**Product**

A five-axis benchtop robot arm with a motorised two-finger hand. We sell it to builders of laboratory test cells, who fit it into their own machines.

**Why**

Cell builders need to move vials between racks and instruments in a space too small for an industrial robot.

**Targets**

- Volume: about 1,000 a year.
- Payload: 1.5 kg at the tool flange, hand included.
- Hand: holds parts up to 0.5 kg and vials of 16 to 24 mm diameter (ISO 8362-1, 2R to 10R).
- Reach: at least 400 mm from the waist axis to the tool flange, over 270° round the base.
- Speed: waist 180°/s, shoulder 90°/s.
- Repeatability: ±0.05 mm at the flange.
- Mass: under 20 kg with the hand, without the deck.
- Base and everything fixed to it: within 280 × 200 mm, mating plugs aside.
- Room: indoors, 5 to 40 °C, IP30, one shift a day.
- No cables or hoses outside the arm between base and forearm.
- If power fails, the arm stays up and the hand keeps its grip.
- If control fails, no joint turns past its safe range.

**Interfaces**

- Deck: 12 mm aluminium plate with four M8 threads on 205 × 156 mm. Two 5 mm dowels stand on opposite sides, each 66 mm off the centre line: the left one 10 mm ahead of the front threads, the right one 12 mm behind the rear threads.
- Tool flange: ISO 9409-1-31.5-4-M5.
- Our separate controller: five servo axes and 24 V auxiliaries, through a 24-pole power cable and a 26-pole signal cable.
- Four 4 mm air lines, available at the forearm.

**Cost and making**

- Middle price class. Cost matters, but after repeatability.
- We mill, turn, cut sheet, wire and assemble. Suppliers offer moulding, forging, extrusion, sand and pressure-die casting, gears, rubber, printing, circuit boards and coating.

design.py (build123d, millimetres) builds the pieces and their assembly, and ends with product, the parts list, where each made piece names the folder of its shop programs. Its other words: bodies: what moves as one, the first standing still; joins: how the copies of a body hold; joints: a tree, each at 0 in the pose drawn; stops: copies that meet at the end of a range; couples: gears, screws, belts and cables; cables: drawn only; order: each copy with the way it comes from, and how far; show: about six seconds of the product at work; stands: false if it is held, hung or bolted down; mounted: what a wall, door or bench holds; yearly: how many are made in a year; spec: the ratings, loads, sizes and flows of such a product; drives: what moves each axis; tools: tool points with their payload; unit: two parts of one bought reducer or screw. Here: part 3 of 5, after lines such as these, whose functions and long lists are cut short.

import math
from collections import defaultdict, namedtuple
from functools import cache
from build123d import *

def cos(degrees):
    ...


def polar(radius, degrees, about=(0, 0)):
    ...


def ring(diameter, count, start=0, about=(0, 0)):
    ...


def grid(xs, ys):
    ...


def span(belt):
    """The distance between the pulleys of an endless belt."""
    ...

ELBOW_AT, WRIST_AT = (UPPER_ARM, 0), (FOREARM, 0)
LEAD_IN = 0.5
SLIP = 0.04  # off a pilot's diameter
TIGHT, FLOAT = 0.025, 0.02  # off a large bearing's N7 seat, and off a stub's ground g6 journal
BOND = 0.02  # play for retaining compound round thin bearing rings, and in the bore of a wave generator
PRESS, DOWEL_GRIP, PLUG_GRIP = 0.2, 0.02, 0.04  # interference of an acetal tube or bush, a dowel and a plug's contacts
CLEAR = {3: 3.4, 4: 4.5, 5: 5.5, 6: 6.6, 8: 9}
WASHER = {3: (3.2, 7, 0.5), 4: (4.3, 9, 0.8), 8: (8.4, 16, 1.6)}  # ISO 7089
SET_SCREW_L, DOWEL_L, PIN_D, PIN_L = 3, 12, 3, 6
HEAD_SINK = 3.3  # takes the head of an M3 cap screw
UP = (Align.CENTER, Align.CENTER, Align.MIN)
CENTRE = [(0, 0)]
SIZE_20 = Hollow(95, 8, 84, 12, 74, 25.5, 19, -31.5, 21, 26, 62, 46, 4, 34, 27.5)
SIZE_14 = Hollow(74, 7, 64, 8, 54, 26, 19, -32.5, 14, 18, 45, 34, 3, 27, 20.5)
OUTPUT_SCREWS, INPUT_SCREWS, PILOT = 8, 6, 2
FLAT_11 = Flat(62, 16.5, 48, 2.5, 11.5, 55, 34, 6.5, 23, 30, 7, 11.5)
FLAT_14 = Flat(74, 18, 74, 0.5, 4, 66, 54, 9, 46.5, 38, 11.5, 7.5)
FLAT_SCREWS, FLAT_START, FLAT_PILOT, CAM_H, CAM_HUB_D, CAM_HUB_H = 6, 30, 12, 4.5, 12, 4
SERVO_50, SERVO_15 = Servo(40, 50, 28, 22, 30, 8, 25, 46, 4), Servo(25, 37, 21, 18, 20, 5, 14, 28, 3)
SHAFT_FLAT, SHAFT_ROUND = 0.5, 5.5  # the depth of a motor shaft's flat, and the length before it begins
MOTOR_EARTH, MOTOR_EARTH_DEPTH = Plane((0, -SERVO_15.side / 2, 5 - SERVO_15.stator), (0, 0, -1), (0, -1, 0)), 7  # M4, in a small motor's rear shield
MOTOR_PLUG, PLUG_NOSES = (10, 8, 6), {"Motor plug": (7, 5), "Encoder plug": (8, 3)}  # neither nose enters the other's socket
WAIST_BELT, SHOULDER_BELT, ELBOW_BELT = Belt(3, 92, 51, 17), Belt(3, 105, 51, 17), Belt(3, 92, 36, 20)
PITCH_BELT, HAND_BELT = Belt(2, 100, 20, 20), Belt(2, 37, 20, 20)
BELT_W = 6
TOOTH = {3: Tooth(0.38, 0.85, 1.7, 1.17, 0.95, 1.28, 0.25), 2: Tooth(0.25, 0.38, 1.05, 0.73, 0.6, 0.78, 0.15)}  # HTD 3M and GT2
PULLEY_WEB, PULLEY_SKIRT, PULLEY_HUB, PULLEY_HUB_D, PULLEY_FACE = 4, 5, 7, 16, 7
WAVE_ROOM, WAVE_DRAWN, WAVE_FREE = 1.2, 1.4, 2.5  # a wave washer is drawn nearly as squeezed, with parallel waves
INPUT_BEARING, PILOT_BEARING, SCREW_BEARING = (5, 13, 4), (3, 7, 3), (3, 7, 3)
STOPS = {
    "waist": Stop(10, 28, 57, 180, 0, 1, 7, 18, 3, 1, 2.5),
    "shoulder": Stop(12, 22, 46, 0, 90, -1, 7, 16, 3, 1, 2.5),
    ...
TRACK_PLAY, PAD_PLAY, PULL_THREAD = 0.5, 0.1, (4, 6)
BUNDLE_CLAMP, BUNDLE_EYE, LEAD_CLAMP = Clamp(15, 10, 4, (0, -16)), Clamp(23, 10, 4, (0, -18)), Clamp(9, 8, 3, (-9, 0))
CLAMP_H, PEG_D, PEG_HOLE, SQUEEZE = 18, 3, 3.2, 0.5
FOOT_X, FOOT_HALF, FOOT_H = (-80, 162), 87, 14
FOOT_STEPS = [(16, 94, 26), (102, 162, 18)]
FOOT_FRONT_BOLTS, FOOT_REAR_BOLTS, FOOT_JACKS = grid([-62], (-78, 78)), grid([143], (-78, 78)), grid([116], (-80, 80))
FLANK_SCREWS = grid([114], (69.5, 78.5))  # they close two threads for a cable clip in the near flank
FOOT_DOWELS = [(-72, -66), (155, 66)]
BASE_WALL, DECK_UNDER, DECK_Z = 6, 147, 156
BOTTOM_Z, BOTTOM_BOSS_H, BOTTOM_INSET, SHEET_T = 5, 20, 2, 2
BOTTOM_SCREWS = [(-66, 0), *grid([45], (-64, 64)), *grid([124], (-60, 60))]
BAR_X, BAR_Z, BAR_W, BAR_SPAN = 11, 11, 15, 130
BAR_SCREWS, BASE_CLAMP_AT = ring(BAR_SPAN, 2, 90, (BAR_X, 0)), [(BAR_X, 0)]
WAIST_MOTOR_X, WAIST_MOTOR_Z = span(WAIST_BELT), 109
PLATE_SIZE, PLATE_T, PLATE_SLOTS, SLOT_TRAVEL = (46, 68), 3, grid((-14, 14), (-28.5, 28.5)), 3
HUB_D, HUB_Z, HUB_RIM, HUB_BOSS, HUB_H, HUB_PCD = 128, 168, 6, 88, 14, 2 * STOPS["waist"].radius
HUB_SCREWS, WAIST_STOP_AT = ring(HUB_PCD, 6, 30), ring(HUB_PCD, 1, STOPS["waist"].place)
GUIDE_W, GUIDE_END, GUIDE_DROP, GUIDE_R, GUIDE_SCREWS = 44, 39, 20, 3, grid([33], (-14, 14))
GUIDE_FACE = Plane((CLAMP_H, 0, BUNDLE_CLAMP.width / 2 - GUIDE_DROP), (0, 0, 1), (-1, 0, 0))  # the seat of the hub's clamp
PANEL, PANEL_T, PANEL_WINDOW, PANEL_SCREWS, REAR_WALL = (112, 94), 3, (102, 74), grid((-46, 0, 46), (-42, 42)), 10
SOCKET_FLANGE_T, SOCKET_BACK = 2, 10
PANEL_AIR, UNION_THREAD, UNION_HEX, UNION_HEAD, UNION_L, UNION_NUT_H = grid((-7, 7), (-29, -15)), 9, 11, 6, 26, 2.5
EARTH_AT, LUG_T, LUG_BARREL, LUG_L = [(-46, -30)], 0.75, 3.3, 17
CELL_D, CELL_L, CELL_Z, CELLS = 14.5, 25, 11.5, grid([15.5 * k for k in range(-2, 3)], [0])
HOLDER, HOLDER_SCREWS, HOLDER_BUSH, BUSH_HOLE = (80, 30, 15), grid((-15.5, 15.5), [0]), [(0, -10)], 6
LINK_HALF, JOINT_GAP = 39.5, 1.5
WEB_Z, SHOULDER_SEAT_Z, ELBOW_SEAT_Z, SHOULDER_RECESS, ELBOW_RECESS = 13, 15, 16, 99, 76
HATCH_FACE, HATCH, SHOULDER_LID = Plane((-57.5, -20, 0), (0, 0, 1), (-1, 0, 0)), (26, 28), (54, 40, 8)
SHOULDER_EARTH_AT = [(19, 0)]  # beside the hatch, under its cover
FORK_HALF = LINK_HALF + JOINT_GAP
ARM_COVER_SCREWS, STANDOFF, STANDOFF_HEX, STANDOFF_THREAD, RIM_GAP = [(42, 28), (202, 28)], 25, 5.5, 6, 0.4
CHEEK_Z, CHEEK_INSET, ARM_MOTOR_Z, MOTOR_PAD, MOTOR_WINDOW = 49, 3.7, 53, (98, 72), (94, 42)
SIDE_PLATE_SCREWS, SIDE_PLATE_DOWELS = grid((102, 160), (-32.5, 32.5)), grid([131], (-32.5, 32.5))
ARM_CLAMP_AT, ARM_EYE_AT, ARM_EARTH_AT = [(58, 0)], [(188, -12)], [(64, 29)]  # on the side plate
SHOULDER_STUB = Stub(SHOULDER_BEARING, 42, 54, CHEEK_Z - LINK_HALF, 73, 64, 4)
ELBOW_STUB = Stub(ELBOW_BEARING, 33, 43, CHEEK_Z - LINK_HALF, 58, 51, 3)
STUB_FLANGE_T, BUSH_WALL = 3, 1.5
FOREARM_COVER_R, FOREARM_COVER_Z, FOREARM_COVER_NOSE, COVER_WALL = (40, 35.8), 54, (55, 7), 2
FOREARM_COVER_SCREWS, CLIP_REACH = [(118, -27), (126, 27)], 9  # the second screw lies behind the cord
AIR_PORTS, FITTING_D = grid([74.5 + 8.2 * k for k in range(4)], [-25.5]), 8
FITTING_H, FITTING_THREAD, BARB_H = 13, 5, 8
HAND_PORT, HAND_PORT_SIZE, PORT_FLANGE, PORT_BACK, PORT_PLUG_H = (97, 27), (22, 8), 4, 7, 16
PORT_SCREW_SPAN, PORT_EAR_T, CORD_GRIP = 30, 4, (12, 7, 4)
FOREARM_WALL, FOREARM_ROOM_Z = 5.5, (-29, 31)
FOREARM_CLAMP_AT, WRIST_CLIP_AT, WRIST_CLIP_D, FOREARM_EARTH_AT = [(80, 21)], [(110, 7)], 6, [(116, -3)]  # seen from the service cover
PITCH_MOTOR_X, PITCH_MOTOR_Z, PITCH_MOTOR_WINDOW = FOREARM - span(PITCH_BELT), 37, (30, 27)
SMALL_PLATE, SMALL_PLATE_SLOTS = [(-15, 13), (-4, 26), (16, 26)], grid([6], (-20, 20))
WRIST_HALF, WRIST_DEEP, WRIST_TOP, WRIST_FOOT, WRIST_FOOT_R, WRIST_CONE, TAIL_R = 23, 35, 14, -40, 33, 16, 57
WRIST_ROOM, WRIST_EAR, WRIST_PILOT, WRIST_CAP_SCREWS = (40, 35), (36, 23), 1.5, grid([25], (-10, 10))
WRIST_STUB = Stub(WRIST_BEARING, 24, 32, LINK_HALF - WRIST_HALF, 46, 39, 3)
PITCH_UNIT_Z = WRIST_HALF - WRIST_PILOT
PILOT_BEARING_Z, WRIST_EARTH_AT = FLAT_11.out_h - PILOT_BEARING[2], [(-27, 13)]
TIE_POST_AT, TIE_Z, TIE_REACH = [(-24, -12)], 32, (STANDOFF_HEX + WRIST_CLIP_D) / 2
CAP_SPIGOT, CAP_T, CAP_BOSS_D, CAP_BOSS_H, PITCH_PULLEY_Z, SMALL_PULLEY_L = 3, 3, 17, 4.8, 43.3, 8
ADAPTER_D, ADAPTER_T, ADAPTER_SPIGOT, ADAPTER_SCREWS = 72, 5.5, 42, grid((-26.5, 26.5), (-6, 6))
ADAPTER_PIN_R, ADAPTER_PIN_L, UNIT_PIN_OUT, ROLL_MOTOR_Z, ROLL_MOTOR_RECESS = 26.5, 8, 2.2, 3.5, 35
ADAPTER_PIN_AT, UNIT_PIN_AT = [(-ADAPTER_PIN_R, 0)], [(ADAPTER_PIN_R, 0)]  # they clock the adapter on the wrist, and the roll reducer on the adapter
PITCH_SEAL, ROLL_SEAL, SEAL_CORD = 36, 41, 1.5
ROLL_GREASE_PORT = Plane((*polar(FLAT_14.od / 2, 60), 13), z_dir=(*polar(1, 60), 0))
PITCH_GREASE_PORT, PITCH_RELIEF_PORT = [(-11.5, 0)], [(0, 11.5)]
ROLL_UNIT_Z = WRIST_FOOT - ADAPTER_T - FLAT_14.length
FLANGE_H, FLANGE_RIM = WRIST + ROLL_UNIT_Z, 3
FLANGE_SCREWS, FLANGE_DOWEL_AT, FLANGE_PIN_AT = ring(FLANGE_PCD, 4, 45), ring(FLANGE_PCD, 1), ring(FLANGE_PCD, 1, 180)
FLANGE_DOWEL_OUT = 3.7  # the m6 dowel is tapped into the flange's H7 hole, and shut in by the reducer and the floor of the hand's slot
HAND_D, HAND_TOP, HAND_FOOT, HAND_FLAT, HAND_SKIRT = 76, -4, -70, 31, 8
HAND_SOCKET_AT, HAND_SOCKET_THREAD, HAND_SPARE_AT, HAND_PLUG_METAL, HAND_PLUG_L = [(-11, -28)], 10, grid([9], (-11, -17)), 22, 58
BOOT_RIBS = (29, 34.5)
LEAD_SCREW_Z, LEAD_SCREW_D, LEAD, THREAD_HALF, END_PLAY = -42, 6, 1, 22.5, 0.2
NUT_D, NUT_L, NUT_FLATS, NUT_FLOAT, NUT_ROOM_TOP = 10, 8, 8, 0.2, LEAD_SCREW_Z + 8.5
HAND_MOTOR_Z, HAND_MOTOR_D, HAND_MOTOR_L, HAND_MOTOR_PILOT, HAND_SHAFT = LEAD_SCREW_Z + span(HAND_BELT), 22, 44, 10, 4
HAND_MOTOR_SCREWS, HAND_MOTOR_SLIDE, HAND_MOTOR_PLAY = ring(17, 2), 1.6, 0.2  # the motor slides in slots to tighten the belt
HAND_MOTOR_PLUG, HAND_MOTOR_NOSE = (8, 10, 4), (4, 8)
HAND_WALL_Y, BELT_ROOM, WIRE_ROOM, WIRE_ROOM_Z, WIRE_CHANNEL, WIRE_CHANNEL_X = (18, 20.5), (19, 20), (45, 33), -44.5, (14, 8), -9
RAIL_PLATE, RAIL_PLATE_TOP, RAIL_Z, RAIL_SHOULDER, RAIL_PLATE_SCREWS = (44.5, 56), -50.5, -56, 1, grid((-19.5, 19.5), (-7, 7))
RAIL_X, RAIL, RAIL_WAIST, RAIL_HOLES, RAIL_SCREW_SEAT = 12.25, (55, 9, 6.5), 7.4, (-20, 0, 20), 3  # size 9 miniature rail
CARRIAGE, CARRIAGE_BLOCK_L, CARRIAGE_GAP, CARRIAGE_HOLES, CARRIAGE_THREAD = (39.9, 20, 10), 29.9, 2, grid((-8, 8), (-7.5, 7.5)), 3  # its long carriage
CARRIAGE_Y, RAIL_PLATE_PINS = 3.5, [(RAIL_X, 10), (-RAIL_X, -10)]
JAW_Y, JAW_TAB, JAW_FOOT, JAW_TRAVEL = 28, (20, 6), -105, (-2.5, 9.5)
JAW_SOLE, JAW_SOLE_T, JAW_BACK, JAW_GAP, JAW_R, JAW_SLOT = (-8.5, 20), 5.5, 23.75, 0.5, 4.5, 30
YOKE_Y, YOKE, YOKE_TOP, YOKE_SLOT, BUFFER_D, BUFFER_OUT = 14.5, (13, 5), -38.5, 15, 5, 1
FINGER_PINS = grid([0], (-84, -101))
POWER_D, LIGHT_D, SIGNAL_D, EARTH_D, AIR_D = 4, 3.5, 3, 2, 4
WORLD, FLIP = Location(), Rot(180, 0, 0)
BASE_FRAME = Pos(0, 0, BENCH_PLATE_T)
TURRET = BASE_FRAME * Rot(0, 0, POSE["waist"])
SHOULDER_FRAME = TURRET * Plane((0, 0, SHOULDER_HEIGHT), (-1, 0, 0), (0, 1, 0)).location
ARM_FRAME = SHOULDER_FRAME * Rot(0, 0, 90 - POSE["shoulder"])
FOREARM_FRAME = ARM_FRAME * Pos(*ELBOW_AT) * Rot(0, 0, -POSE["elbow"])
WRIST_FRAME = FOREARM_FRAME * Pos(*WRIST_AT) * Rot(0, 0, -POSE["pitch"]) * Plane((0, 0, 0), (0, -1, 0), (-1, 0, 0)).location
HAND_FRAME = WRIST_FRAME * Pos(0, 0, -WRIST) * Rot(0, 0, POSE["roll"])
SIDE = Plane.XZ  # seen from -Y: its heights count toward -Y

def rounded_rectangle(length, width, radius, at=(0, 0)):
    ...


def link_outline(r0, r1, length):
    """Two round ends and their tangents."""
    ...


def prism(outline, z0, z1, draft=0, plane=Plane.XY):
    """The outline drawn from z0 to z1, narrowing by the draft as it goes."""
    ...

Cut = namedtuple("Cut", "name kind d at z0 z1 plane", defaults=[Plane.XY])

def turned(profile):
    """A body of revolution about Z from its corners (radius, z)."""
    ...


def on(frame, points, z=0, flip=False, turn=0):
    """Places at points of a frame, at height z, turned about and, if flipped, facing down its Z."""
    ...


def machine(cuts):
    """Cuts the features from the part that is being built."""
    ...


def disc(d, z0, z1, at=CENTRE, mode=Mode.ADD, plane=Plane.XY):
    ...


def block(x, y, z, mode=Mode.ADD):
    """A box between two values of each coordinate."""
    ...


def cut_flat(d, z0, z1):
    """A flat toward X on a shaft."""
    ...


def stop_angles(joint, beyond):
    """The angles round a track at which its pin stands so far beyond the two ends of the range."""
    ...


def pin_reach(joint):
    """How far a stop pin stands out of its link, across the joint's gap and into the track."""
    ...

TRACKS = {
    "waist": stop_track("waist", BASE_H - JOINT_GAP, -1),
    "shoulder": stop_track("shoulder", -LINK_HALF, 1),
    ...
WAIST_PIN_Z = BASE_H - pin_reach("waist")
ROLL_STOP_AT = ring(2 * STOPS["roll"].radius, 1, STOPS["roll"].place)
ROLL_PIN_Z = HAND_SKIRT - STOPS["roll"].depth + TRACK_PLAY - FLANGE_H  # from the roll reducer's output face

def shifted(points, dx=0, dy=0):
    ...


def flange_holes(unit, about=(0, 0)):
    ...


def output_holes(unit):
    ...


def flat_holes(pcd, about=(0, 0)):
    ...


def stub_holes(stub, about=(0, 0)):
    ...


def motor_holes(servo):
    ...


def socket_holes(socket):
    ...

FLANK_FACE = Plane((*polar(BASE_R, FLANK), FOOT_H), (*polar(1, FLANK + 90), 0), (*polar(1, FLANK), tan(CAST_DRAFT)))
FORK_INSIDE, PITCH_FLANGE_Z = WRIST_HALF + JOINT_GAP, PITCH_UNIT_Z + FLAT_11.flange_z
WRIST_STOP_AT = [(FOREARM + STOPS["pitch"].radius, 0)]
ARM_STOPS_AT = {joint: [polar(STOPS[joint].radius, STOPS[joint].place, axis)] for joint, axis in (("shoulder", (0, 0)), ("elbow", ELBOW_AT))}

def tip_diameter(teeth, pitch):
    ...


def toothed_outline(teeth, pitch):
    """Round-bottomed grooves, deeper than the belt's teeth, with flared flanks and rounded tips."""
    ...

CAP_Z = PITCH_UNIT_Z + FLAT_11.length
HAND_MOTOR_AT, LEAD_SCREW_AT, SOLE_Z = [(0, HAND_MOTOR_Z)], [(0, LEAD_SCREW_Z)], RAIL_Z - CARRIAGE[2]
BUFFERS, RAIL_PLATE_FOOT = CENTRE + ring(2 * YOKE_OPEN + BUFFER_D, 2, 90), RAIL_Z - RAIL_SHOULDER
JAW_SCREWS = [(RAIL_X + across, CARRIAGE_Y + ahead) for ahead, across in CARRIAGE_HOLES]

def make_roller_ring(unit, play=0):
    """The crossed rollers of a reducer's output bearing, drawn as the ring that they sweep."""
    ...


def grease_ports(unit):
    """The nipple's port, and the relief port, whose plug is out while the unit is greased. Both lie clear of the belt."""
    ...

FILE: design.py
def make_flat_output(unit):
    with BuildPart() as output:
        disc(unit.out_d - SLIP, 0, unit.out_h)
        chamfer(output.edges().group_by(Axis.Z)[0], 0.3)
        add(make_roller_ring(unit, 0.04), mode=Mode.SUBTRACT)
        disc(unit.mouth - 0.4, unit.out_h, unit.cam_z + CAM_H)  # the flexible cup
        disc(unit.mouth - 1.6, unit.out_h, unit.length, mode=Mode.SUBTRACT)
        disc(3, 0, 6, flat_holes(unit.out_pcd), Mode.SUBTRACT)
        if unit is FLAT_14:
            disc(FLAT_PILOT, 0, PILOT + 0.5, mode=Mode.SUBTRACT)
            disc(PIN_D, 0, PIN_L / 2 + 0.5, FLANGE_PIN_AT, Mode.SUBTRACT)
            disc(CAM_HUB_D + 2, unit.hub_z - 0.5, unit.out_h, mode=Mode.SUBTRACT)
        else:
            machine([Cut("pilot bearing seat", "seat", PILOT_BEARING[1] + BOND, CENTRE, unit.out_h, PILOT_BEARING_Z)])
            disc(PILOT_BEARING[1] - 1.2, PILOT_BEARING_Z - 0.5, PILOT_BEARING_Z, mode=Mode.SUBTRACT)
    return output.part


def flatted(d):
    with BuildSketch() as section:
        Circle(d / 2)
        split(bisect_by=Plane.YZ.offset(d / 2 - SHAFT_FLAT), keep=Keep.BOTTOM)
    return section.sketch


def make_flat_cam(unit):
    """Its hub has a set screw along X, which bears on the shaft's flat."""
    low, high, r = min(unit.cam_z, unit.hub_z), max(unit.cam_z + CAM_H, unit.hub_z + CAM_HUB_H), SERVO_15.shaft / 2
    with BuildPart() as cam:
        disc(unit.mouth - 1.8, unit.cam_z, unit.cam_z + CAM_H)
        chamfer(cam.edges().filter_by(GeomType.CIRCLE), LEAD_IN)
        disc(CAM_HUB_D, unit.hub_z, unit.hub_z + CAM_HUB_H)
        add(prism(flatted(2 * r + BOND), low, high), mode=Mode.SUBTRACT)
        chamfer(cam.faces().sort_by(Axis.Z)[-1].inner_wires().edges().filter_by(GeomType.CIRCLE), 0.3)
        disc(3, 0, CAM_HUB_D / 2, [(0, unit.hub_z + CAM_HUB_H / 2)], Mode.SUBTRACT, Plane.YZ)
    return cam.part


def servo_length(servo, braked=True):
    return servo.stator + servo.brake * braked + servo.encoder


def servo_block(servo, length):
    with BuildPart() as body:
        Box(servo.side, servo.side, length, align=(Align.CENTER, Align.CENTER, Align.MAX))
        fillet(body.edges().filter_by(Axis.Z), servo.side / 10)
    return body.part


def make_servo_stator(servo):
    with BuildPart() as stator:
        add(servo_block(servo, servo.stator))
        disc(servo.pilot - SLIP, 0, PILOT)
        disc(servo.side / 2 + 0.6, 7.9 - servo.stator, -9.9, mode=Mode.SUBTRACT)
        disc(servo.shaft + 0.08, -servo.stator, PILOT, mode=Mode.SUBTRACT)
        disc(servo.screw, -2 * servo.screw, 0, motor_holes(servo), Mode.SUBTRACT)
        if servo is SERVO_15:
            disc(4, 0, -MOTOR_EARTH_DEPTH, mode=Mode.SUBTRACT, plane=MOTOR_EARTH)
    return stator.part


def make_servo_rotor(servo):
    with BuildPart() as rotor:
        disc(servo.shaft, 0.5 - servo.stator, servo.shaft_l)
        chamfer(rotor.edges().group_by(Axis.Z)[-1], 0.4)
        cut_flat(servo.shaft, SHAFT_ROUND, servo.shaft_l)
        disc(servo.side / 2, 8 - servo.stator, -10)
    return rotor.part


def make_servo_brake(servo):
    with BuildPart() as brake:
        add(servo_block(servo, servo.brake))
        chamfer(brake.edges().group_by(Axis.Z)[0] + brake.edges().group_by(Axis.Z)[-1], LEAD_IN)
    return brake.part


def plug_points(servo):
    return grid([servo.side / 2 - MOTOR_PLUG[0] / 2 - 0.5], (-5, 5))


def keyed_nose(size, tight=0):
    with BuildSketch() as nose:
        Rectangle(size[0] + tight, size[1] + tight)
        chamfer(nose.vertices().sort_by_distance((1, 1, 0))[0], 1.5)
    return prism(nose.sketch, 0, 4)


def make_servo_encoder(servo):
    """Its rear is stepped for the power and encoder sockets."""
    step, noses = MOTOR_PLUG[2] - servo.encoder, [keyed_nose(size) for size in PLUG_NOSES.values()]
    with BuildPart() as encoder:
        add(servo_block(servo, servo.encoder))
        block((servo.side / 2 - MOTOR_PLUG[0] - 1, servo.side), (-servo.side, servo.side), (-servo.encoder, step), Mode.SUBTRACT)
        for at, nose in zip(plug_points(servo), noses):
            with Locations((*at, step)):
                add(nose, mode=Mode.SUBTRACT)
    return encoder.part


def make_motor_plug(size, nose):
    with BuildPart() as plug:
        Box(*size, align=(Align.CENTER, Align.CENTER, Align.MAX))
        add(keyed_nose(nose, PLUG_GRIP))
    return plug.part


def make_timing_pulley(teeth, pitch, bore, hub):
    """Flanged, with a set screw along X: in the hub, or through the teeth where there is none."""
    tip, rim = tip_diameter(teeth, pitch), 1 if hub else 0.5
    with BuildPart() as pulley:
        add(prism(toothed_outline(teeth, pitch), hub + rim, hub + rim + PULLEY_FACE))
        for z in (hub, hub + rim + PULLEY_FACE):
            disc(tip + 3.5, z, z + rim)
        if hub:
            disc(PULLEY_HUB_D, 0, hub)
        disc(bore, 0, hub + 2 * rim + PULLEY_FACE, mode=Mode.SUBTRACT)
        disc(3, 0, tip, [(0, set_screw_z(hub))], Mode.SUBTRACT, Plane.YZ)
    return pulley.part


def make_plain_pulley(teeth, pitch, bore):
    """Without flanges or hub, so that the belt slides on from its end; the other pulley's flanges guide the belt."""
    with BuildPart() as pulley:
        add(prism(toothed_outline(teeth, pitch), 0, SMALL_PULLEY_L))
        Hole(bore / 2)
        disc(3, 0, tip_diameter(teeth, pitch), [(0, set_screw_z(0))], Mode.SUBTRACT, Plane.YZ)
    return pulley.part


def set_screw_z(hub):
    return (hub or SMALL_PULLEY_L) / 2


def belt_geometry(belt):
    """Pitch radii, the lean of the runs and their length; the driven pulley is at the origin and the motor on +X."""
    r1, r2 = (n * belt.pitch / math.tau for n in (belt.driven, belt.driver))
    lean = math.asin((r1 - r2) / span(belt))
    return r1, r2, lean, span(belt) * math.cos(lean)


def belt_point(belt, s, h):
    """The point s along the loop, clockwise from the top of the driven pulley, and h outside the pitch line."""
    r1, r2, lean, run = belt_geometry(belt)
    wrap = r2 * (math.pi - 2 * lean)
    if s < run:
        centre, r, angle, along = 0, r1, math.pi / 2 - lean, s
    elif s < 2 * run + wrap:
        centre, r, angle, along = span(belt), r2, math.pi / 2 - lean - min(s - run, wrap) / r2, max(s - run - wrap, 0)
    else:
        centre, r, angle, along = 0, r1, lean - math.pi / 2 - (s - 2 * run - wrap) / r1, 0
    return centre + (r + h) * math.cos(angle) + along * math.sin(angle), (r + h) * math.sin(angle) - along * math.cos(angle)


def belt_phases(belt):
    """The angles of the two pulleys at which their gaps take the belt's teeth."""
    r1, r2, lean, run = belt_geometry(belt)
    turns = (belt.pitch / 2 / r1, belt.driven), ((belt.pitch / 2 - run) / r2, belt.driver)
    return [math.remainder(90 - math.degrees(lean + turn), 360 / teeth) for turn, teeth in turns]

def make_belt(belt):
    tooth, (r1, r2, _, _) = TOOTH[belt.pitch], belt_geometry(belt)
    form = [(-tooth.wide / 2, 0), (0, tooth.high), (tooth.wide / 2, 0)]
    teeth = [[belt_point(belt, (k + 0.5) * belt.pitch + u, -tooth.land - v) for u, v in form] for k in range(belt.teeth)]
    with BuildSketch() as inside:
        with BuildLine():
            for points, following in zip(teeth, teeth[1:] + teeth[:1]):
                ThreePointArc(*points)
                Line(points[-1], following[0])
        make_face()
    with BuildPart() as loop:
        add(prism(link_outline(r1 + tooth.back, r2 + tooth.back, span(belt)), 0, BELT_W))
        add(prism(inside.sketch, 0, BELT_W), mode=Mode.SUBTRACT)
    return loop.part


def make_bearing_ring(size, outer):
    bore, od, width = size
    wall = 0.32 * (od - bore)
    with BuildPart() as race:
        disc(od if outer else bore + wall, 0, width)
        disc(od - wall if outer else bore, 0, width, mode=Mode.SUBTRACT)
        if outer:  # balls, cage and seals
            disc(od - wall, 0.3, width - 0.3)
            disc(bore + wall + 0.06, 0, width, mode=Mode.SUBTRACT)
        with Locations((0, 0, width / 2)):
            Torus((bore + od) / 4, 0.45 * wall + 0.01 * (not outer), mode=Mode.ADD if outer else Mode.SUBTRACT)
    return race.part


SCREW_HEADS = {3: (5.5, 2.5), 4: (7, 3), 5: (8.5, 4), 8: (13, 6)}  # ISO 4762: diameter, key
BUTTON_HEADS = {3: (5.7, 2), 4: (7.6, 2.5)}  # ISO 7380


def hexagon(across_flats, z0, z1, mode=Mode.ADD):
    with BuildSketch() as section:
        RegularPolygon(across_flats / 2, 6, major_radius=False, rotation=30)
    add(prism(section.sketch, z0, z1), mode=mode)


def make_screw(d, length, button=False):
    (head, key), high, tip = (BUTTON_HEADS if button else SCREW_HEADS)[d], 0.55 * d if button else d, 0.12 * d
    crown = [(head / 2, 0.15 * high), (0.42 * head, 0.6 * high), (0.25 * head, high)] if button else [(head / 2, 0.9 * high), (0.45 * head, high)]
    with BuildPart() as screw:
        add(turned([(0, -length), (d / 2 - tip, -length), (d / 2, tip - length), (d / 2, 0), (head / 2, 0), *crown, (0, high)]))
        hexagon(key, 0.4 * high, high, Mode.SUBTRACT)
    return screw.part


def make_set_screw(d, length):
    with BuildPart() as screw:
        disc(d, -length, 0)
        chamfer(screw.edges().group_by(Axis.Z)[0], 0.4)
        hexagon(d / 2, -length / 2, 0, Mode.SUBTRACT)
    return screw.part


def make_sleeve(bore, od, length):
    with BuildPart() as sleeve:
        Cylinder(od / 2, length, align=UP)
        Hole(bore / 2)
    return sleeve.part


def make_pin(d, length):
    with BuildPart() as pin:
        Cylinder(d / 2, length, align=UP)
        chamfer(pin.edges().filter_by(GeomType.CIRCLE), 0.4)
    return pin.part


def make_pull_dowel(d, length):
    """Its thread takes a puller, so that the wrist can leave the fork again."""
    with BuildPart() as pin:
        add(make_pin(d, length))
        disc(PULL_THREAD[0], length - PULL_THREAD[1], length, mode=Mode.SUBTRACT)
    return pin.part


def make_o_ring(bore):
    with BuildPart() as seal:
        Torus((bore + SEAL_CORD) / 2, SEAL_CORD / 2)
    return seal.part


def make_nut(d, across_flats, height, collar=0):
    with BuildPart() as nut:
        hexagon(across_flats, 0, height)
        if collar:
            disc(across_flats - 0.4, height, height + collar)
        Hole(d / 2)
    return nut.part


def make_earth_lug():
    """A ring terminal, with its barrel along X."""
    with BuildPart() as lug:
        disc(8, 0, LUG_T)
        block((0, 6.8), (-2, 2), (0, LUG_T))
        disc(LUG_BARREL, 6.2, 11, [(0, LUG_BARREL / 2)], plane=Plane.YZ)
        disc(LUG_BARREL - 2 * LUG_T - 0.1, 6.2, 11, [(0, LUG_BARREL / 2)], Mode.SUBTRACT, Plane.YZ)
        disc(4.3, 0, LUG_T, mode=Mode.SUBTRACT)
    return lug.part


def make_earth_lug_sleeve():
    with BuildPart() as sleeve:
        disc(LUG_BARREL + 1, 7, LUG_L, [(0, LUG_BARREL / 2)], plane=Plane.YZ)
        disc(LUG_BARREL + 0.06, 7, LUG_L, [(0, LUG_BARREL / 2)], Mode.SUBTRACT, Plane.YZ)
    return sleeve.part


def make_cover_standoff():
    with BuildPart() as post:
        hexagon(STANDOFF_HEX, 0, STANDOFF)
        disc(3, -STANDOFF_THREAD, 0)
        disc(3, STANDOFF - STANDOFF_THREAD, STANDOFF, mode=Mode.SUBTRACT)
    return post.part


def make_harness_clamp(size):  # the ring's hinge and latch are not drawn
    """A ring along X, on a leg with one screw; a peg under the leg keeps it from turning."""
    half, (x, y) = size.width / 2, size.foot
    with BuildPart() as clamp:
        add(prism(rounded_rectangle(size.width - x, size.width - y, half - 0.5, (x / 2, y / 2)), 0, SHEET_T))
        block((-half, half), (-2, 2), (0, CLAMP_H))
        disc(size.bore + 3, -half, half, [(0, CLAMP_H)], plane=Plane.YZ)
        disc(size.bore, -half, half, [(0, CLAMP_H)], Mode.SUBTRACT, Plane.YZ)
        disc(CLEAR[size.screw], 0, SHEET_T, [size.foot], Mode.SUBTRACT)
        disc(PEG_D, -SHEET_T, 0)
    return clamp.part


def make_cable_tie():
    """Closed round a standoff and the leads that lie against its +X side."""
    width, thick, post = 2.5, 1, STANDOFF_HEX / 2 / cos(30)
    with BuildPart() as tie:
        for grow, mode in ((thick, Mode.ADD), (0, Mode.SUBTRACT)):
            add(prism(link_outline(post + grow, WRIST_CLIP_D / 2 + grow, TIE_REACH), -width / 2, width / 2), mode=mode)
        block((-post - 4, -post - thick / 2), (-2.2, 2.2), (-2.2, 2.2))
    return tie.part


def make_wave_washer(stub):
    """Stands on the stub's shoulder and presses on the bearing's inner ring."""
    wave = [(stub.pilot * k / 24, (WAVE_DRAWN - 0.3) * (1 + cos(45 * k)) / 2) for k in range(-12, 13)]
    with BuildPart() as washer:
        with BuildSketch(SIDE):
            Polygon(*wave, *shifted(wave[::-1], 0, 0.3), align=None)
        extrude(amount=stub.pilot, both=True)
        Cylinder(stub.pilot / 2 - 0.1, 4 * WAVE_DRAWN, mode=Mode.INTERSECT)
        Hole(stub.bearing[0] / 2 + 0.05)
    return washer.part


def make_cord_clip(d):
    eye = [(CLIP_REACH, d / 2 + 1)]
    with BuildPart() as clip:
        block((-4, CLIP_REACH), (-4, 4), (0, 1))
        disc(d + 1.9, -4, 4, eye, plane=SIDE)
        disc(d + 0.1, -4, 4, eye, Mode.SUBTRACT, SIDE)
        disc(CLEAR[3], 0, 1, mode=Mode.SUBTRACT)
    return clip.part


def make_air_fitting():
    with BuildPart() as fitting:
        disc(5, -FITTING_THREAD, 0)
        disc(FITTING_D, 0, FITTING_H - 2.5)
        disc(FITTING_D - 2, 0, FITTING_H)
        disc(FITTING_D, FITTING_H - 1.5, FITTING_H)  # release collar
        disc(AIR_D, 2, FITTING_H, mode=Mode.SUBTRACT)
        hexagon(2.5, -FITTING_THREAD, 2, Mode.SUBTRACT)
    return fitting.part


def make_tube_barb():
    with BuildPart() as barb:
        add(turned([(0, -FITTING_THREAD), (2.5, -FITTING_THREAD), (2.5, 0), (1.25, 0), (1.25, 5), (1.7, 5), (1.2, BARB_H), (0, BARB_H)]))
        hexagon(7, 0, 3)
        Hole(0.9)
    return barb.part


def make_bulkhead_union():
    """Takes a tube at each end. Its head bears on the panel's inner face."""
    top = UNION_L - UNION_HEAD
    with BuildPart() as union:
        disc(FITTING_D - 1, -UNION_HEAD, top)
        hexagon(UNION_HEX, 2 - UNION_HEAD, 0)
        disc(UNION_THREAD, 0, top - 2)
        for ends in ((-UNION_HEAD, 12 - UNION_HEAD), (top - 12, top)):
            disc(AIR_D, *ends, mode=Mode.SUBTRACT)
        Hole(1.25)
    return union.part


def make_machine_socket(size):
    """The two differ in shell, gender and key, so that neither takes the other's cable."""
    mouth = size.hole - 4
    contacts = ring(0.7 * mouth, 16) + ring(0.38 * mouth, size.poles - 16)
    with BuildPart() as socket:
        add(prism(rounded_rectangle(size.pitch + 6, size.pitch + 6, 3), 0, SOCKET_FLANGE_T))
        disc(size.hole - 0.6, -SOCKET_BACK - PANEL_T, 14)
        if size.male:
            disc(mouth, 5, 14, mode=Mode.SUBTRACT)
            block((-1, 1), (mouth / 2 - 1, mouth / 2 + 1), (5, 14))  # key
            disc(1, 5, 11, contacts)
        else:
            block((mouth / 2 + 0.5, size.hole), (-1, 1), (5, 14), Mode.SUBTRACT)  # keyway
            disc(0.7, 8, 14, contacts, Mode.SUBTRACT)
        disc(CLEAR[3], 0, SOCKET_FLANGE_T, socket_holes(size), Mode.SUBTRACT)
    return socket.part


def make_battery_holder():
    with BuildPart() as tray:
        Box(*HOLDER, align=UP)
        disc(CELL_D, -CELL_L / 2, CELL_L / 2, shifted(CELLS, 0, CELL_Z), Mode.SUBTRACT, SIDE)
        disc(6.5, 2, CELL_Z, HOLDER_SCREWS, Mode.SUBTRACT)
        disc(CLEAR[3], 0, 2, HOLDER_SCREWS, Mode.SUBTRACT)
        disc(BUSH_HOLE - 0.6, -PANEL_T - 0.5, 0, HOLDER_BUSH)
    return tray.part


def make_forearm_socket():
    """Stands through the cover's window, with two tapped ears behind it."""
    length, width = HAND_PORT_SIZE
    with BuildPart() as socket:
        add(prism(rounded_rectangle(length - 0.4, width - 0.4, 1), -PORT_BACK, PORT_FLANGE))
        add(prism(rounded_rectangle(PORT_SCREW_SPAN + 7, width + 2, 2), -COVER_WALL - PORT_EAR_T, -COVER_WALL))
        add(prism(rounded_rectangle(length - 3, width - 3, 1), -2, PORT_FLANGE), mode=Mode.SUBTRACT)
        disc(3, -PORT_BACK, 0, ring(PORT_SCREW_SPAN, 2), Mode.SUBTRACT)
    return socket.part


def make_forearm_plug():
    length, width = HAND_PORT_SIZE
    with BuildPart() as plug:
        add(prism(rounded_rectangle(length - 3 + PLUG_GRIP, width - 3 + PLUG_GRIP, 1), -2, PORT_FLANGE))
        add(prism(rounded_rectangle(length + 1, width + 1, 2), PORT_FLANGE, PORT_PLUG_H, 4))
        add(prism(rounded_rectangle(*CORD_GRIP[:2], 2), PORT_PLUG_H, PORT_PLUG_H + CORD_GRIP[2]))
    return plug.part


def make_hand_socket():
    with BuildPart() as socket:
        disc(HAND_SOCKET_THREAD, -8, 0)
        hexagon(13, 0, 3)
        disc(7, -3, 3, mode=Mode.SUBTRACT)
    return socket.part


def make_hand_plug():
    with BuildPart() as plug:
        disc(7 + PLUG_GRIP / 2, -3, 3)
        disc(12, 3, HAND_PLUG_METAL)
        for z in (4, 10, 16):
            disc(14.5, z, z + 4)
        disc(8, HAND_PLUG_METAL, HAND_PLUG_METAL + 6)
    return plug.part


def make_hand_plug_boot():
    with BuildPart() as boot:
        add(turned([(0, HAND_PLUG_METAL), (6.5, HAND_PLUG_METAL), (6.5, 36), (5.5, 38), (4.5, HAND_PLUG_L), (0, HAND_PLUG_L)]))
        with Locations(*((0, 0, z) for z in BOOT_RIBS)):
            Torus(6.3, 1)
        disc(8, HAND_PLUG_METAL, HAND_PLUG_METAL + 6, mode=Mode.SUBTRACT)
    return boot.part


def make_hand_motor():
    """Gearhead, motor and encoder in line, with a keyed header in the rear face."""
    header = keyed_nose(HAND_MOTOR_NOSE)
    with BuildPart() as case:
        disc(HAND_MOTOR_D, -HAND_MOTOR_L, 0)
        chamfer(case.edges().group_by(Axis.Z)[0], 1.5)
        disc(HAND_MOTOR_PILOT, 0, PILOT)
        disc(HAND_SHAFT + 0.08, -8.1, PILOT, mode=Mode.SUBTRACT)
        disc(12.4, -8.1, -3.9, mode=Mode.SUBTRACT)
        disc(3, -5, 0, HAND_MOTOR_SCREWS, Mode.SUBTRACT)
        with Locations((0, 0, -HAND_MOTOR_L)):
            add(header, mode=Mode.SUBTRACT)
    return case.part


def make_hand_motor_shaft():
    end = THREAD_HALF + SMALL_PULLEY_L - HAND_WALL_Y[0]
    with BuildPart() as shaft:
        disc(12, -8, -4)
        disc(HAND_SHAFT, -4, end)
        chamfer(shaft.edges().group_by(Axis.Z)[-1], 0.4)
        cut_flat(HAND_SHAFT, SHAFT_ROUND, end)
    return shaft.part


def make_lead_screw():  # its threads are drawn plain
    """Right-handed on one side of the middle and left-handed on the other, with the pulley's flat at one end."""
    with BuildPart() as screw:
        Cylinder(LEAD_SCREW_D / 2, 2 * THREAD_HALF)
        Cylinder(HAND_SHAFT / 2, 2 * HAND_FLAT - END_PLAY)
        Cylinder((SCREW_BEARING[0] - FLOAT / 2) / 2, 2 * (HAND_FLAT + SCREW_BEARING[2]))
        chamfer(screw.edges().group_by(Axis.Z)[0] + screw.edges().group_by(Axis.Z)[-1], 0.3)
        cut_flat(HAND_SHAFT, THREAD_HALF + 1, THREAD_HALF + SMALL_PULLEY_L - 1)
    return screw.part


def make_lead_nut():
    """Two flats take the jaw's yoke, which keeps it from turning and leaves it free to centre on the screw."""
    half = (YOKE[1] + SLIP) / 2
    with BuildPart() as nut:
        Cylinder(NUT_D / 2, NUT_L)
        Hole((LEAD_SCREW_D + SLIP) / 2)
        for side in (-1, 1):
            block((side * NUT_FLATS / 2, side * NUT_D), (-NUT_D, NUT_D), (-half, half), Mode.SUBTRACT)
    return nut.part


def rail_bar(length, play=0):
    wide, narrow, high = RAIL[1] / 2 + play, RAIL_WAIST / 2 + play, RAIL[2]
    right = [(wide, 0), (wide, 0.45 * high), (narrow, 0.58 * high), (narrow, 0.68 * high), (wide, 0.8 * high), (wide, high + play)]
    with BuildSketch() as section:
        Polygon(*right, *((-y, z) for y, z in right[::-1]), align=None)
    return prism(section.sketch, -length / 2, length / 2, plane=Plane.YZ)


def make_jaw_rail():
    with BuildPart() as rail:
        add(rail_bar(RAIL[0]))
        with Locations(*((x, 0, RAIL[2]) for x in RAIL_HOLES)):
            CounterBoreHole(1.75, 3, RAIL[2] - RAIL_SCREW_SEAT)
    return rail.part


def make_jaw_carriage():
    length, width, high = CARRIAGE
    with BuildPart() as carriage:
        with Locations((0, 0, CARRIAGE_GAP)):
            Box(CARRIAGE_BLOCK_L, width, high - CARRIAGE_GAP, align=UP)
            Box(length, width - 0.6, high - CARRIAGE_GAP - 0.4, align=UP)  # end caps and seals
        add(rail_bar(length, 0.05), mode=Mode.SUBTRACT)
        disc(3, high - CARRIAGE_THREAD, high, CARRIAGE_HOLES, Mode.SUBTRACT)
    return carriage.part


# ---- Every copy's place and body, in the order of assembly

places, bodies, joins = defaultdict(list), defaultdict(list, base=[]), []
motors, reducers, belts, earths = {}, {}, {}, {}


def put(piece, body, *where):
    """Notes copies of a piece on a body, and gives their names."""
    names = [f"{piece}-{len(places[piece]) + k + 1}" for k in range(len(where))]
    places[piece] += where
    bodies[body] += names
    return names


def place_of(copy):
    piece, _, number = copy.rpartition("-")
    return places[piece][int(number) - 1]


def point(frame, x=0, y=0, z=0):
    return (frame * Pos(x, y, z)).position


def way(frame, x=0, y=0, z=1):
    return point(frame, x, y, z) - frame.position


def step(names, sense=1, travel=40):
    """Copies that come in along their own Z."""
    return {"put": names, "from": way(place_of(names[0]), z=sense), "travel": travel}


def fit(piece, body, where, sense=1, travel=40):
    return step(put(piece, body, *where), sense, travel)


def joined(to, how, fitted):
    joins.extend([name, to, how] for name in fitted["put"])
    return fitted


def group(name, steps, side, travel):
    return [{"group": name, "steps": steps}, {"put": [f"@{name}"], "from": side, "travel": travel}]


def bearing(name, where, housing, shaft, outer="press"):
    """housing and shaft are each a body and the copy that the ring is fixed to, or None where it floats."""
    rings = put(f"{name} outer ring", housing[0], *where) + put(f"{name} inner ring", shaft[0], *where)
    joins.extend([race, seat, how] for race, (_, seat), how in zip(rings, (housing, shaft), (outer, "press")) if seat)
    return step(rings, -1)


def earth_stud(body, place, thickness):
    """A screw through a sheet from behind, with a washer, a ring terminal and a lock nut on it. place is the terminal's."""
    earths[body] = place
    return [
        fit("Button screw M4x12", body, on(place, CENTRE, -WASHER[4][2] - thickness, True), travel=15),
        fit("Washer M4", body, on(place, CENTRE, -WASHER[4][2]), travel=15),
        step(put("Earth lug", body, place) + put("Earth lug sleeve", body, place), travel=15),
        fit("Lock nut M4", body, on(place, CENTRE, LUG_T), travel=15),
    ]


def earth_screw(body, frame, at, z, turn, name=None):
    """A ring terminal on a washer, screwed to a spot of a link or a motor that is masked from its paint."""
    (seat,) = on(frame, at, z, turn=turn)
    lug = earths[name or body] = seat * Pos(0, 0, WASHER[4][2])
    return [
        fit("Washer M4", body, [seat], travel=15),
        step(put("Earth lug", body, lug) + put("Earth lug sleeve", body, lug), travel=15),
        fit("Button screw M4x8", body, on(lug, CENTRE, LUG_T), travel=25),
    ]


def stop_pads(joint, body, link):
    """Bonds a pad into each end of a joint's track in this copy, by its round end only, so that its whole length gives."""
    track, (first, last) = TRACKS[joint][0], stop_angles(joint, STOPS[joint].soft)
    frame, (low, high) = place_of(link) * track.plane.location, sorted((track.z0, track.z1))
    pads = put(f"{joint.capitalize()} stop pad", body, *on(frame, CENTRE, high, True, first), *on(frame, CENTRE, low, turn=last))
    return joined(link, "glue", {"put": pads, "from": way(frame, z=track.z0 - track.z1).normalized(), "travel": 15})


def harness_clamp(piece, body, size, place, screw, travel=40):
    return [
        fit(piece, body, [place], travel=travel),
        fit(f"Washer M{size.screw}", body, on(place, [size.foot], SHEET_T), travel=travel),
        fit(screw, body, on(place, [size.foot], SHEET_T + WASHER[size.screw][2]), travel=travel),
    ]


def bolted_clamp(body, place, thickness):
    """The bundle's clamp on a sheet, with its screw from behind."""
    return [
        fit("Harness clamp", body, [place]),
        fit("Button screw M4x12", body, on(place, [BUNDLE_CLAMP.foot], -thickness, True)),
        fit("Lock nut M4", body, on(place, [BUNDLE_CLAMP.foot], SHEET_T), travel=9),
    ]


def support(name, body, stub, place):
    washer = fit(f"{name} wave washer", body, on(place, CENTRE, WAVE_ROOM - stub.reach, True))
    bush = joined(f"{name} stub-1", "press", fit(f"{name} bush", body, [place]))
    return group(f"{name.lower()} support", [fit(f"{name} stub", body, [place]), bush, washer], way(place), 40)


def set_screw(body, place, bore, z):
    """Bears on the flat of a shaft."""
    return fit("Set screw", body, [place * Pos(bore / 2 - SHAFT_FLAT + SET_SCREW_L, 0, z) * Rot(0, 90, 0)], travel=10)


def pulley(piece, body, place, bore, hub=0):
    return [fit(piece, body, [place]), set_screw(body, place, bore, set_screw_z(hub))]


def wave_generator(piece, body, unit, place):
    """A flat unit's wave generator comes loose. It is fixed on its shaft in the open, against a shoulder, and enters the unit with it."""
    return [fit(f"{piece} wave generator", body, [place], -1), set_screw(body, place, SERVO_15.shaft, unit.hub_z + CAM_HUB_H / 2)]


def servo_motor(joint, body, servo, place, phase, braked=True):
    size = "50 W" if servo is SERVO_50 else "15 W"
    rear = servo_length(servo, braked)
    unit = put(f"Servo stator {size}", body, place) + put(f"Servo rotor {size}", f"{joint} rotor", place * Rot(0, 0, phase))
    if braked:
        unit += put(f"Servo brake {size}", body, place * Pos(0, 0, -servo.stator))
    unit += put(f"Servo encoder {size}", body, place * Pos(0, 0, servo.encoder - rear))
    plugs = [put(name, body, at)[0] for name, at in zip(PLUG_NOSES, on(place, plug_points(servo), MOTOR_PLUG[2] - rear))]
    motors[joint] = unit[:2] + plugs
    return [step(unit, -1), joined(unit[-1], "press", step(plugs, -1, 10))]


def belt_drive(joint, body, belt, frame, servo, face_z, belt_z, driven, turn, side=1):
    """A motor on its slotted plate, and the belt. The frame's origin is on the driven pulley's axis, with the motor on +X."""
    large, phase = servo is SERVO_50, belt_phases(belt)[1]
    thick, slots, hub = (PLATE_T, PLATE_SLOTS, PULLEY_HUB) if large else (SHEET_T, SMALL_PLATE_SLOTS, 0)
    seat = frame * Pos(span(belt), 0, face_z)
    mount = seat * Rot(0, 0, 180)
    wheel = frame * Pos(span(belt), 0, belt_z - (hub + 1 + PULLEY_FACE / 2 if large else SMALL_PULLEY_L / 2)) * Rot(0, 0, phase)
    steps = [
        fit("Motor plate" if large else "Wrist motor plate", body, [mount]),
        *servo_motor(joint, body, servo, seat * Rot(0, 0, turn), phase - turn),
        fit("Cap screw M4x8" if large else "Button screw M3x6", body, on(seat, motor_holes(servo), thick)),
        *pulley(f"Motor pulley {belt.driver}T" if large else "Small pulley", f"{joint} rotor", wheel, servo.shaft, hub),
    ]
    washers = on(mount, slots, thick * (side > 0), side < 0)
    loop = put(f"{joint.capitalize()} belt", body, frame * Pos(0, 0, belt_z - BELT_W / 2))
    belts[joint] = steps[-2]["put"] + driven + loop
    return [
        *group(f"{joint} motor", steps, way(frame, z=side), 150),
        fit(f"Washer M{servo.screw}", body, washers),
        fit("Cap screw M4x10" if large else "Cap screw M3x8", body, [w * Pos(0, 0, WASHER[servo.screw][2]) for w in washers]),
        {"put": loop, "in_place": "wound"},  # the endless belt is slipped on with the motor slid back
    ]


HOLLOW_UNITS = {"waist": "Waist reducer", "shoulder": "Reducer 20", "elbow": "Reducer 14"}


def hollow_reducer(joint, unit, fixed, output, seat, output_seat, belt, frame):
    """A hollow unit, its flange screws and its pulley. frame is the belt's."""
    name = HOLLOW_UNITS[joint]
    spin = Plane(seat.position, way(frame, *polar(1, belt_phases(belt)[0]), 0), way(seat)).location
    parts = put(f"{name} housing", fixed, seat) + put(f"{name} input", f"{joint} input", spin) + put(f"{name} output", output, output_seat)
    wheel = fit("Reducer pulley" if unit is SIZE_20 else "Elbow pulley", f"{joint} input", on(spin, CENTRE, unit.in_z), -1)
    reducers[joint] = parts[1:] + wheel["put"]
    return [
        step(parts + put(f"{name} roller ring", fixed, seat) + put(f"{name} lip seal", fixed, seat), 1, 70),
        fit("Grease nipple", fixed, on(seat, grease_ports(unit)[:1], -unit.depth, True)),
        fit("Set screw", fixed, on(seat, grease_ports(unit)[1:], -unit.depth, True)),
        fit("Cap screw M3x14", fixed, on(seat, flange_holes(unit), unit.flange)),
        wheel,
        fit("Button screw M3x8", f"{joint} input", on(spin, ring(unit.in_pcd, INPUT_SCREWS), unit.in_z - PULLEY_WEB, True)),
    ]


GUIDE_FRAME = TURRET * Pos(0, 0, HUB_Z + HUB_H + STANDOFF)
BASE_CLAMP, HUB_CLAMP = *on(BASE_FRAME, BASE_CLAMP_AT, BAR_Z), GUIDE_FRAME * GUIDE_FACE.location


def waist_steps():
    deck, hub = Pos(0, 0, DECK_Z), TURRET * Pos(0, 0, HUB_Z)
    with_stop = [
        fit("Waist hub", "shoulder", [hub]),
        joined("Waist hub-1", "press", fit("Stop pin", "shoulder", on(TURRET, WAIST_STOP_AT, WAIST_PIN_Z))),
    ]
    guide = [fit("Harness guide", "shoulder", [GUIDE_FRAME]), *bolted_clamp("shoulder", HUB_CLAMP, SHEET_T)]
    return [
        {"put": put("Base", "base", BASE_FRAME)},
        stop_pads("waist", "base", "Base-1"),
        *hollow_reducer("waist", SIZE_20, "base", "shoulder", BASE_FRAME * deck, TURRET * deck, WAIST_BELT, BASE_FRAME),
        *group("hub", with_stop, way(hub), 40),
        fit("Cap screw M4x12", "shoulder", on(hub, output_holes(SIZE_20), HUB_H)),
        joined("Waist hub-1", "press", fit("Cable tube", "shoulder", on(hub, CENTRE, HUB_H), travel=80)),
        fit("Cover standoff", "shoulder", on(hub, GUIDE_SCREWS, HUB_H)),
        *group("guide", guide, way(hub), 40),
        fit("Button screw M3x6", "shoulder", on(GUIDE_FRAME, GUIDE_SCREWS, SHEET_T)),
        {"put": put("Shoulder", "shoulder", SHOULDER_FRAME), "from": way(hub), "travel": 70},
        fit("Cap screw M5x14", "shoulder", on(hub, HUB_SCREWS, 0, True)),
        stop_pads("shoulder", "shoulder", "Shoulder-1"),
        *belt_drive("waist", "base", WAIST_BELT, BASE_FRAME, SERVO_50, WAIST_MOTOR_Z, DECK_Z + belt_level(SIZE_20), reducers["waist"][2:], 0, -1),
    ]


def mounting_steps():
    under = BAR_Z - PLATE_T
    bar = [fit("Clamp bar", "base", on(BASE_FRAME, CENTRE, under)), *bolted_clamp("base", BASE_CLAMP, PLATE_T)]
    bench = [fit("Bench plate", "base", [WORLD]), joined("Bench plate-1", "press", fit("Dowel", "base", on(BASE_FRAME, FOOT_DOWELS, -DOWEL_L / 2)))]
    washers = on(BASE_FRAME, FOOT_FRONT_BOLTS, FOOT_H) + on(BASE_FRAME, FOOT_REAR_BOLTS, FOOT_STEPS[1][2])
    bolts = [w * Pos(0, 0, WASHER[8][2]) for w in washers]
    return [
        *group("clamp bar", bar, way(BASE_FRAME, z=-1), 50),
        fit("Button screw M4x12", "base", on(BASE_FRAME, BAR_SCREWS, under, True)),
        fit("Bottom plate", "base", on(BASE_FRAME, CENTRE, BOTTOM_Z - SHEET_T), -1),
        fit("Button screw M4x8", "base", on(BASE_FRAME, BOTTOM_SCREWS, BOTTOM_Z - SHEET_T, True)),
        fit("Cap screw M5x12", "base", on(BASE_FRAME, FOOT_JACKS, FOOT_STEPS[1][2]), travel=20),
        fit("Button screw M3x6", "base", on(BASE_FRAME * FLANK_FACE.location, FLANK_SCREWS), travel=20),
        *group("bench", bench, way(WORLD, z=-1), 40),
        *({"put": put("Washer M8", "base", w), "path": [way(w, z=15), way(w, 0, w.position.Y, 0)]} for w in washers),
        fit("Front foot bolt", "base", bolts[:2]),
        fit("Rear foot bolt", "base", bolts[2:]),
    ]


def belt_level(unit):
    return unit.in_z + PULLEY_SKIRT - PULLEY_FACE / 2


ARM_NEAR, FOREARM_NEAR = ARM_FRAME * FLIP, FOREARM_FRAME * FLIP
FOREARM_CLAMP, WRIST_CLIP = on(FOREARM_NEAR, FOREARM_CLAMP_AT, -FOREARM_ROOM_Z[1]) + on(FOREARM_NEAR, WRIST_CLIP_AT, LINK_HALF, turn=90)
HATCH_FRAME = SHOULDER_FRAME * HATCH_FACE.location


def arm_steps():
    cheek, elbow = Pos(0, 0, FORK_HALF) * FLIP, ARM_FRAME * Pos(*ELBOW_AT) * Rot(0, 0, 180)
    frame = [
        fit("Upper arm frame", "upper arm", [ARM_FRAME]),
        joined("Upper arm frame-1", "press", fit("Dowel", "upper arm", on(ARM_NEAR, SIDE_PLATE_DOWELS, FORK_HALF - DOWEL_L / 2))),
        *hollow_reducer("shoulder", SIZE_20, "upper arm", "shoulder", ARM_FRAME * cheek, SHOULDER_FRAME * cheek, SHOULDER_BELT, ARM_FRAME),
        *hollow_reducer("elbow", SIZE_14, "upper arm", "forearm", elbow * cheek, FOREARM_FRAME * cheek, ELBOW_BELT, elbow),
    ]
    side_plate = [
        fit("Side plate", "upper arm", on(ARM_NEAR, CENTRE, FORK_HALF)),
        *(joined("Side plate-1", "press", fit(f"{joint.capitalize()} stop pin", "upper arm", on(ARM_NEAR, at, FORK_HALF - pin_reach(joint)))) for joint, at in ARM_STOPS_AT.items()),
    ]
    forearm = [
        fit("Forearm", "forearm", [FOREARM_FRAME]),
        stop_pads("elbow", "forearm", "Forearm-1"),
        *harness_clamp("Lead clamp", "forearm", LEAD_CLAMP, FOREARM_CLAMP, "Cap screw M3x8", 80),
    ]
    return [
        *group("upper arm", frame, way(ARM_FRAME), 110),
        fit("Cap screw M4x12", "shoulder", on(SHOULDER_FRAME, output_holes(SIZE_20), SHOULDER_SEAT_Z, True), travel=80),
        bearing("Shoulder bearing", on(SHOULDER_FRAME, CENTRE, -LINK_HALF), ("shoulder", "Shoulder-1"), ("upper arm", None)),
        *group("forearm", forearm, way(FOREARM_NEAR), 100),
        fit("Cap screw M3x10", "forearm", on(FOREARM_FRAME, output_holes(SIZE_14), ELBOW_SEAT_Z, True), travel=80),
        bearing("Elbow bearing", on(FOREARM_FRAME, CENTRE, -LINK_HALF), ("forearm", "Forearm-1"), ("upper arm", None)),
        *group("side plate", side_plate, way(ARM_NEAR), 40),
        fit("Cap screw M5x16", "upper arm", on(ARM_NEAR, SIDE_PLATE_SCREWS, CHEEK_Z)),
        *support("Shoulder", "upper arm", SHOULDER_STUB, *on(ARM_NEAR, CENTRE, CHEEK_Z)),
        fit("Cap screw M4x10", "upper arm", on(ARM_NEAR, stub_holes(SHOULDER_STUB), CHEEK_Z + STUB_FLANGE_T)),
        *support("Elbow", "upper arm", ELBOW_STUB, *on(ARM_NEAR, [ELBOW_AT], CHEEK_Z)),
        fit("Cap screw M3x8", "upper arm", on(ARM_NEAR, stub_holes(ELBOW_STUB, ELBOW_AT), CHEEK_Z + STUB_FLANGE_T)),
        *belt_drive("shoulder", "upper arm", SHOULDER_BELT, ARM_FRAME, SERVO_50, ARM_MOTOR_Z, FORK_HALF - belt_level(SIZE_20), reducers["shoulder"][2:], 0),
        *belt_drive("elbow", "upper arm", ELBOW_BELT, elbow, SERVO_50, ARM_MOTOR_Z, FORK_HALF - belt_level(SIZE_14), reducers["elbow"][2:], 180),
        *harness_clamp("Harness clamp", "upper arm", BUNDLE_CLAMP, *on(ARM_NEAR, ARM_CLAMP_AT, CHEEK_Z), "Cap screw M4x10"),
        *harness_clamp("Harness eye", "upper arm", BUNDLE_EYE, *on(ARM_NEAR, ARM_EYE_AT, CHEEK_Z), "Cap screw M4x10"),
        *earth_screw("shoulder", HATCH_FRAME, SHOULDER_EARTH_AT, 0, 180),
        *earth_screw("upper arm", ARM_NEAR, ARM_EARTH_AT, CHEEK_Z, 0),
        *earth_screw("forearm", FOREARM_NEAR, FOREARM_EARTH_AT, LINK_HALF, 180),
    ]

def wrist_steps():
    axis = FOREARM_FRAME * Pos(*WRIST_AT) * Rot(0, 0, 180)
    spin, cap = axis * Rot(0, 0, belt_phases(PITCH_BELT)[0]), axis * Pos(0, 0, CAP_Z)
    near = WRIST_FRAME * SIDE.location
    housing = [
        fit("Wrist housing", "wrist", [WRIST_FRAME]),
        bearing("Wrist bearing", on(near, CENTRE, WRIST_HALF, True), ("wrist", "Wrist housing-1"), ("forearm", None), "glue"),
        stop_pads("pitch", "wrist", "Wrist housing-1"),
        *earth_screw("wrist", WRIST_FRAME, WRIST_EARTH_AT, WRIST_TOP, -30),
        fit("Cover standoff", "wrist", on(WRIST_FRAME, TIE_POST_AT + WRIST_CAP_SCREWS, WRIST_TOP)),
        fit("Wrist cap", "wrist", [WRIST_FRAME]),
        fit("Button screw M3x6", "wrist", on(WRIST_FRAME, WRIST_CAP_SCREWS, WRIST_TOP + STANDOFF + COVER_WALL)),
    ]
    seat = axis * Pos(0, 0, PITCH_UNIT_Z)
    unit = put("Reducer 11 housing", "forearm", seat) + put("Reducer 11 roller ring", "forearm", seat) + put("Reducer 11 output", "wrist", *on(near, CENTRE, -PITCH_UNIT_Z, True))
    shaft = [fit("Input shaft", "pitch input", on(spin, CENTRE, CAP_Z)), *wave_generator("Reducer 11", "pitch input", FLAT_11, spin * Pos(0, 0, PITCH_UNIT_Z))]
    reducers["pitch"] = shaft[1]["put"] + unit[2:]
    cartridge = [
        fit("Input cap", "forearm", [cap]),
        fit("Grease nipple", "forearm", on(cap, PITCH_GREASE_PORT, CAP_T)),
        fit("Set screw", "forearm", on(cap, PITCH_RELIEF_PORT, CAP_T)),
        bearing("Input bearing", [cap], ("forearm", "Input cap-1"), ("pitch input", "Input shaft-1"), "glue"),
        *group("input shaft", shaft, way(axis, z=-1), 30),
        fit("Pitch O-ring", "forearm", on(cap, CENTRE, 0.4 * SEAL_CORD), -1),
        *pulley("Input pulley", "pitch input", spin * Pos(0, 0, PITCH_PULLEY_Z), SERVO_15.shaft),
    ]
    return [
        *group("wrist", housing, way(FOREARM_FRAME, 1, 0, 0), 120),
        step(unit),
        bearing("Pilot bearing", on(seat, CENTRE, FLAT_11.out_h, True), ("wrist", unit[2]), ("pitch input", None), "glue"),
        fit("Cap screw M3x8", "wrist", on(near, flat_holes(FLAT_11.out_pcd), -WRIST_ROOM[1] / 2), travel=80),
        *group("input cartridge", cartridge, way(axis), 40),
        fit("Cap screw M3x14", "forearm", on(cap, flat_holes(FLAT_11.pcd), CAP_T)),
        *support("Wrist", "forearm", WRIST_STUB, *on(FOREARM_NEAR, [WRIST_AT], LINK_HALF)),
        fit("Button screw M3x8", "forearm", on(FOREARM_NEAR, stub_holes(WRIST_STUB, WRIST_AT), LINK_HALF + STUB_FLANGE_T)),
        joined("Forearm-1", "press", fit("Pitch stop pin", "forearm", on(FOREARM_NEAR, WRIST_STOP_AT, FORK_INSIDE - pin_reach("pitch")))),
        *belt_drive("pitch", "forearm", PITCH_BELT, axis, SERVO_15, PITCH_MOTOR_Z, PITCH_PULLEY_Z + SMALL_PULLEY_L / 2, cartridge[-2]["put"], 90),
        fit("Wrist lead clip", "forearm", [WRIST_CLIP]),
        fit("Button screw M3x6", "forearm", on(WRIST_CLIP, CENTRE, 1)),
    ]


def roll_steps():
    adapter, seat = WRIST_FRAME * Pos(0, 0, WRIST_FOOT - ADAPTER_T), WRIST_FRAME * Pos(0, 0, ROLL_UNIT_Z)
    (face,) = on(adapter, CENTRE, ROLL_MOTOR_Z, True, 90)
    motor = [
        fit("Motor adapter", "wrist", [adapter]),
        joined("Motor adapter-1", "press", fit("Adapter pin", "wrist", on(adapter, ADAPTER_PIN_AT, ADAPTER_T + PIN_L / 2 - ADAPTER_PIN_L))),
        *servo_motor("roll", "wrist", SERVO_15, face, 0, braked=False),
        fit("Cap screw M3x6", "wrist", on(adapter, motor_holes(SERVO_15), ROLL_MOTOR_Z - PILOT, True)),
        *earth_screw("wrist", face * MOTOR_EARTH.location, CENTRE, 0, 0, "roll motor"),
        *wave_generator("Roll reducer", "roll rotor", FLAT_14, seat * Rot(0, 0, 90)),
    ]
    unit = put("Roll reducer housing", "wrist", seat) + put("Roll reducer roller ring", "wrist", seat) + put("Roll reducer output", "hand", HAND_FRAME * Pos(0, 0, FLANGE_H))
    reducers["roll"] = motor[-2]["put"] + unit[2:]
    reducer = [step(unit), joined(unit[0], "press", fit("Pin", "wrist", on(adapter, UNIT_PIN_AT, UNIT_PIN_OUT - PIN_L)))]  # m6 in H7, and shut in by the slot's floor
    reducer.append(joined(unit[0], "press", fit("Roll stop pin", "wrist", on(seat, ROLL_STOP_AT, ROLL_PIN_Z), -1)))
    flange = [
        fit("Tool flange", "hand", [HAND_FRAME]),
        joined("Tool flange-1", "press", fit("Pin", "hand", on(HAND_FRAME, FLANGE_PIN_AT, FLANGE_H - PIN_L / 2))),
        joined("Tool flange-1", "press", fit("Dowel", "hand", on(HAND_FRAME, FLANGE_DOWEL_AT, -FLANGE_DOWEL_OUT), -1)),
    ]
    tie = put("Cable tie", "wrist", *on(WRIST_FRAME, TIE_POST_AT, TIE_Z))
    return [
        *group("roll motor", motor, way(adapter, z=-1), 80),
        fit("Cap screw M3x8", "wrist", on(adapter, ADAPTER_SCREWS, HEAD_SINK, True)),
        joined("Cover standoff-3", "tie", {"put": tie, "in_place": "tied"}),
        fit("Roll O-ring", "wrist", on(adapter, CENTRE, 0.4 * SEAL_CORD), -1),
        *group("roll reducer", reducer, way(adapter, z=-1), 40),
        fit("Set screw", "wrist", on(seat * ROLL_GREASE_PORT.location, CENTRE, -0.2)),  # plugs the grease port
        fit("Cap screw M3x18", "wrist", on(seat, flat_holes(FLAT_14.pcd), FLAT_14.flange_z, True)),
        *group("tool flange", flange, way(HAND_FRAME, z=-1), 40),
        fit("Cap screw M3x8", "hand", on(HAND_FRAME, flat_holes(FLAT_14.out_pcd), FLANGE_H - FLANGE_RIM, True)),
    ]


HAND_SOCKET = on(HAND_FRAME * Plane.YZ.location, HAND_SOCKET_AT, -HAND_FLAT, True)[0]
HAND_SIDES = {"right jaw": HAND_FRAME, "left jaw": HAND_FRAME * Rot(0, 0, 180)}
HAND_NEAR, HAND_FAR = (side * SIDE.location for side in HAND_SIDES.values())
HAND_MOTOR = HAND_FAR * Pos(0, HAND_MOTOR_Z, HAND_WALL_Y[0])


def guide_steps():
    """The jaws hang in the rail plate while their carriages are run on from the rails' ends."""
    rails = {body: side * Pos(RAIL_X, 0, RAIL_Z) * Rot(0, 0, 90) * FLIP for body, side in HAND_SIDES.items()}
    steps = [
        fit("Rail plate", "hand", [HAND_FRAME]),
        joined("Rail plate-1", "press", fit("Pin", "hand", on(HAND_FRAME, RAIL_PLATE_PINS, RAIL_PLATE_TOP - PIN_L / 2), -1)),
        joined("Rail plate-1", "glue", fit("Jaw buffer", "hand", on(HAND_FRAME, BUFFERS, RAIL_Z))),
        fit("Jaw rail", "hand", rails.values()),
        *(fit("Cap screw M3x8", "hand", on(rail, grid(RAIL_HOLES, [0]), RAIL_SCREW_SEAT)) for rail in rails.values()),
        *(fit("Jaw", body, [side], -1) for body, side in HAND_SIDES.items()),
    ]
    for k, (body, side) in enumerate(HAND_SIDES.items(), 1):
        steps += [
            {"put": put("Jaw carriage", body, rails[body] * Pos(CARRIAGE_Y, 0)), "from": way(side, 0, -1, 0), "travel": RAIL[0]},
            fit("Button screw M3x8", body, on(side, JAW_SCREWS, SOLE_Z - JAW_SOLE_T, True)),
            joined(f"Jaw-{k}", "press", fit("Pin", body, on(side * SIDE.location, FINGER_PINS, -JAW_Y - PIN_L / 2), -1)),
        ]
    return steps
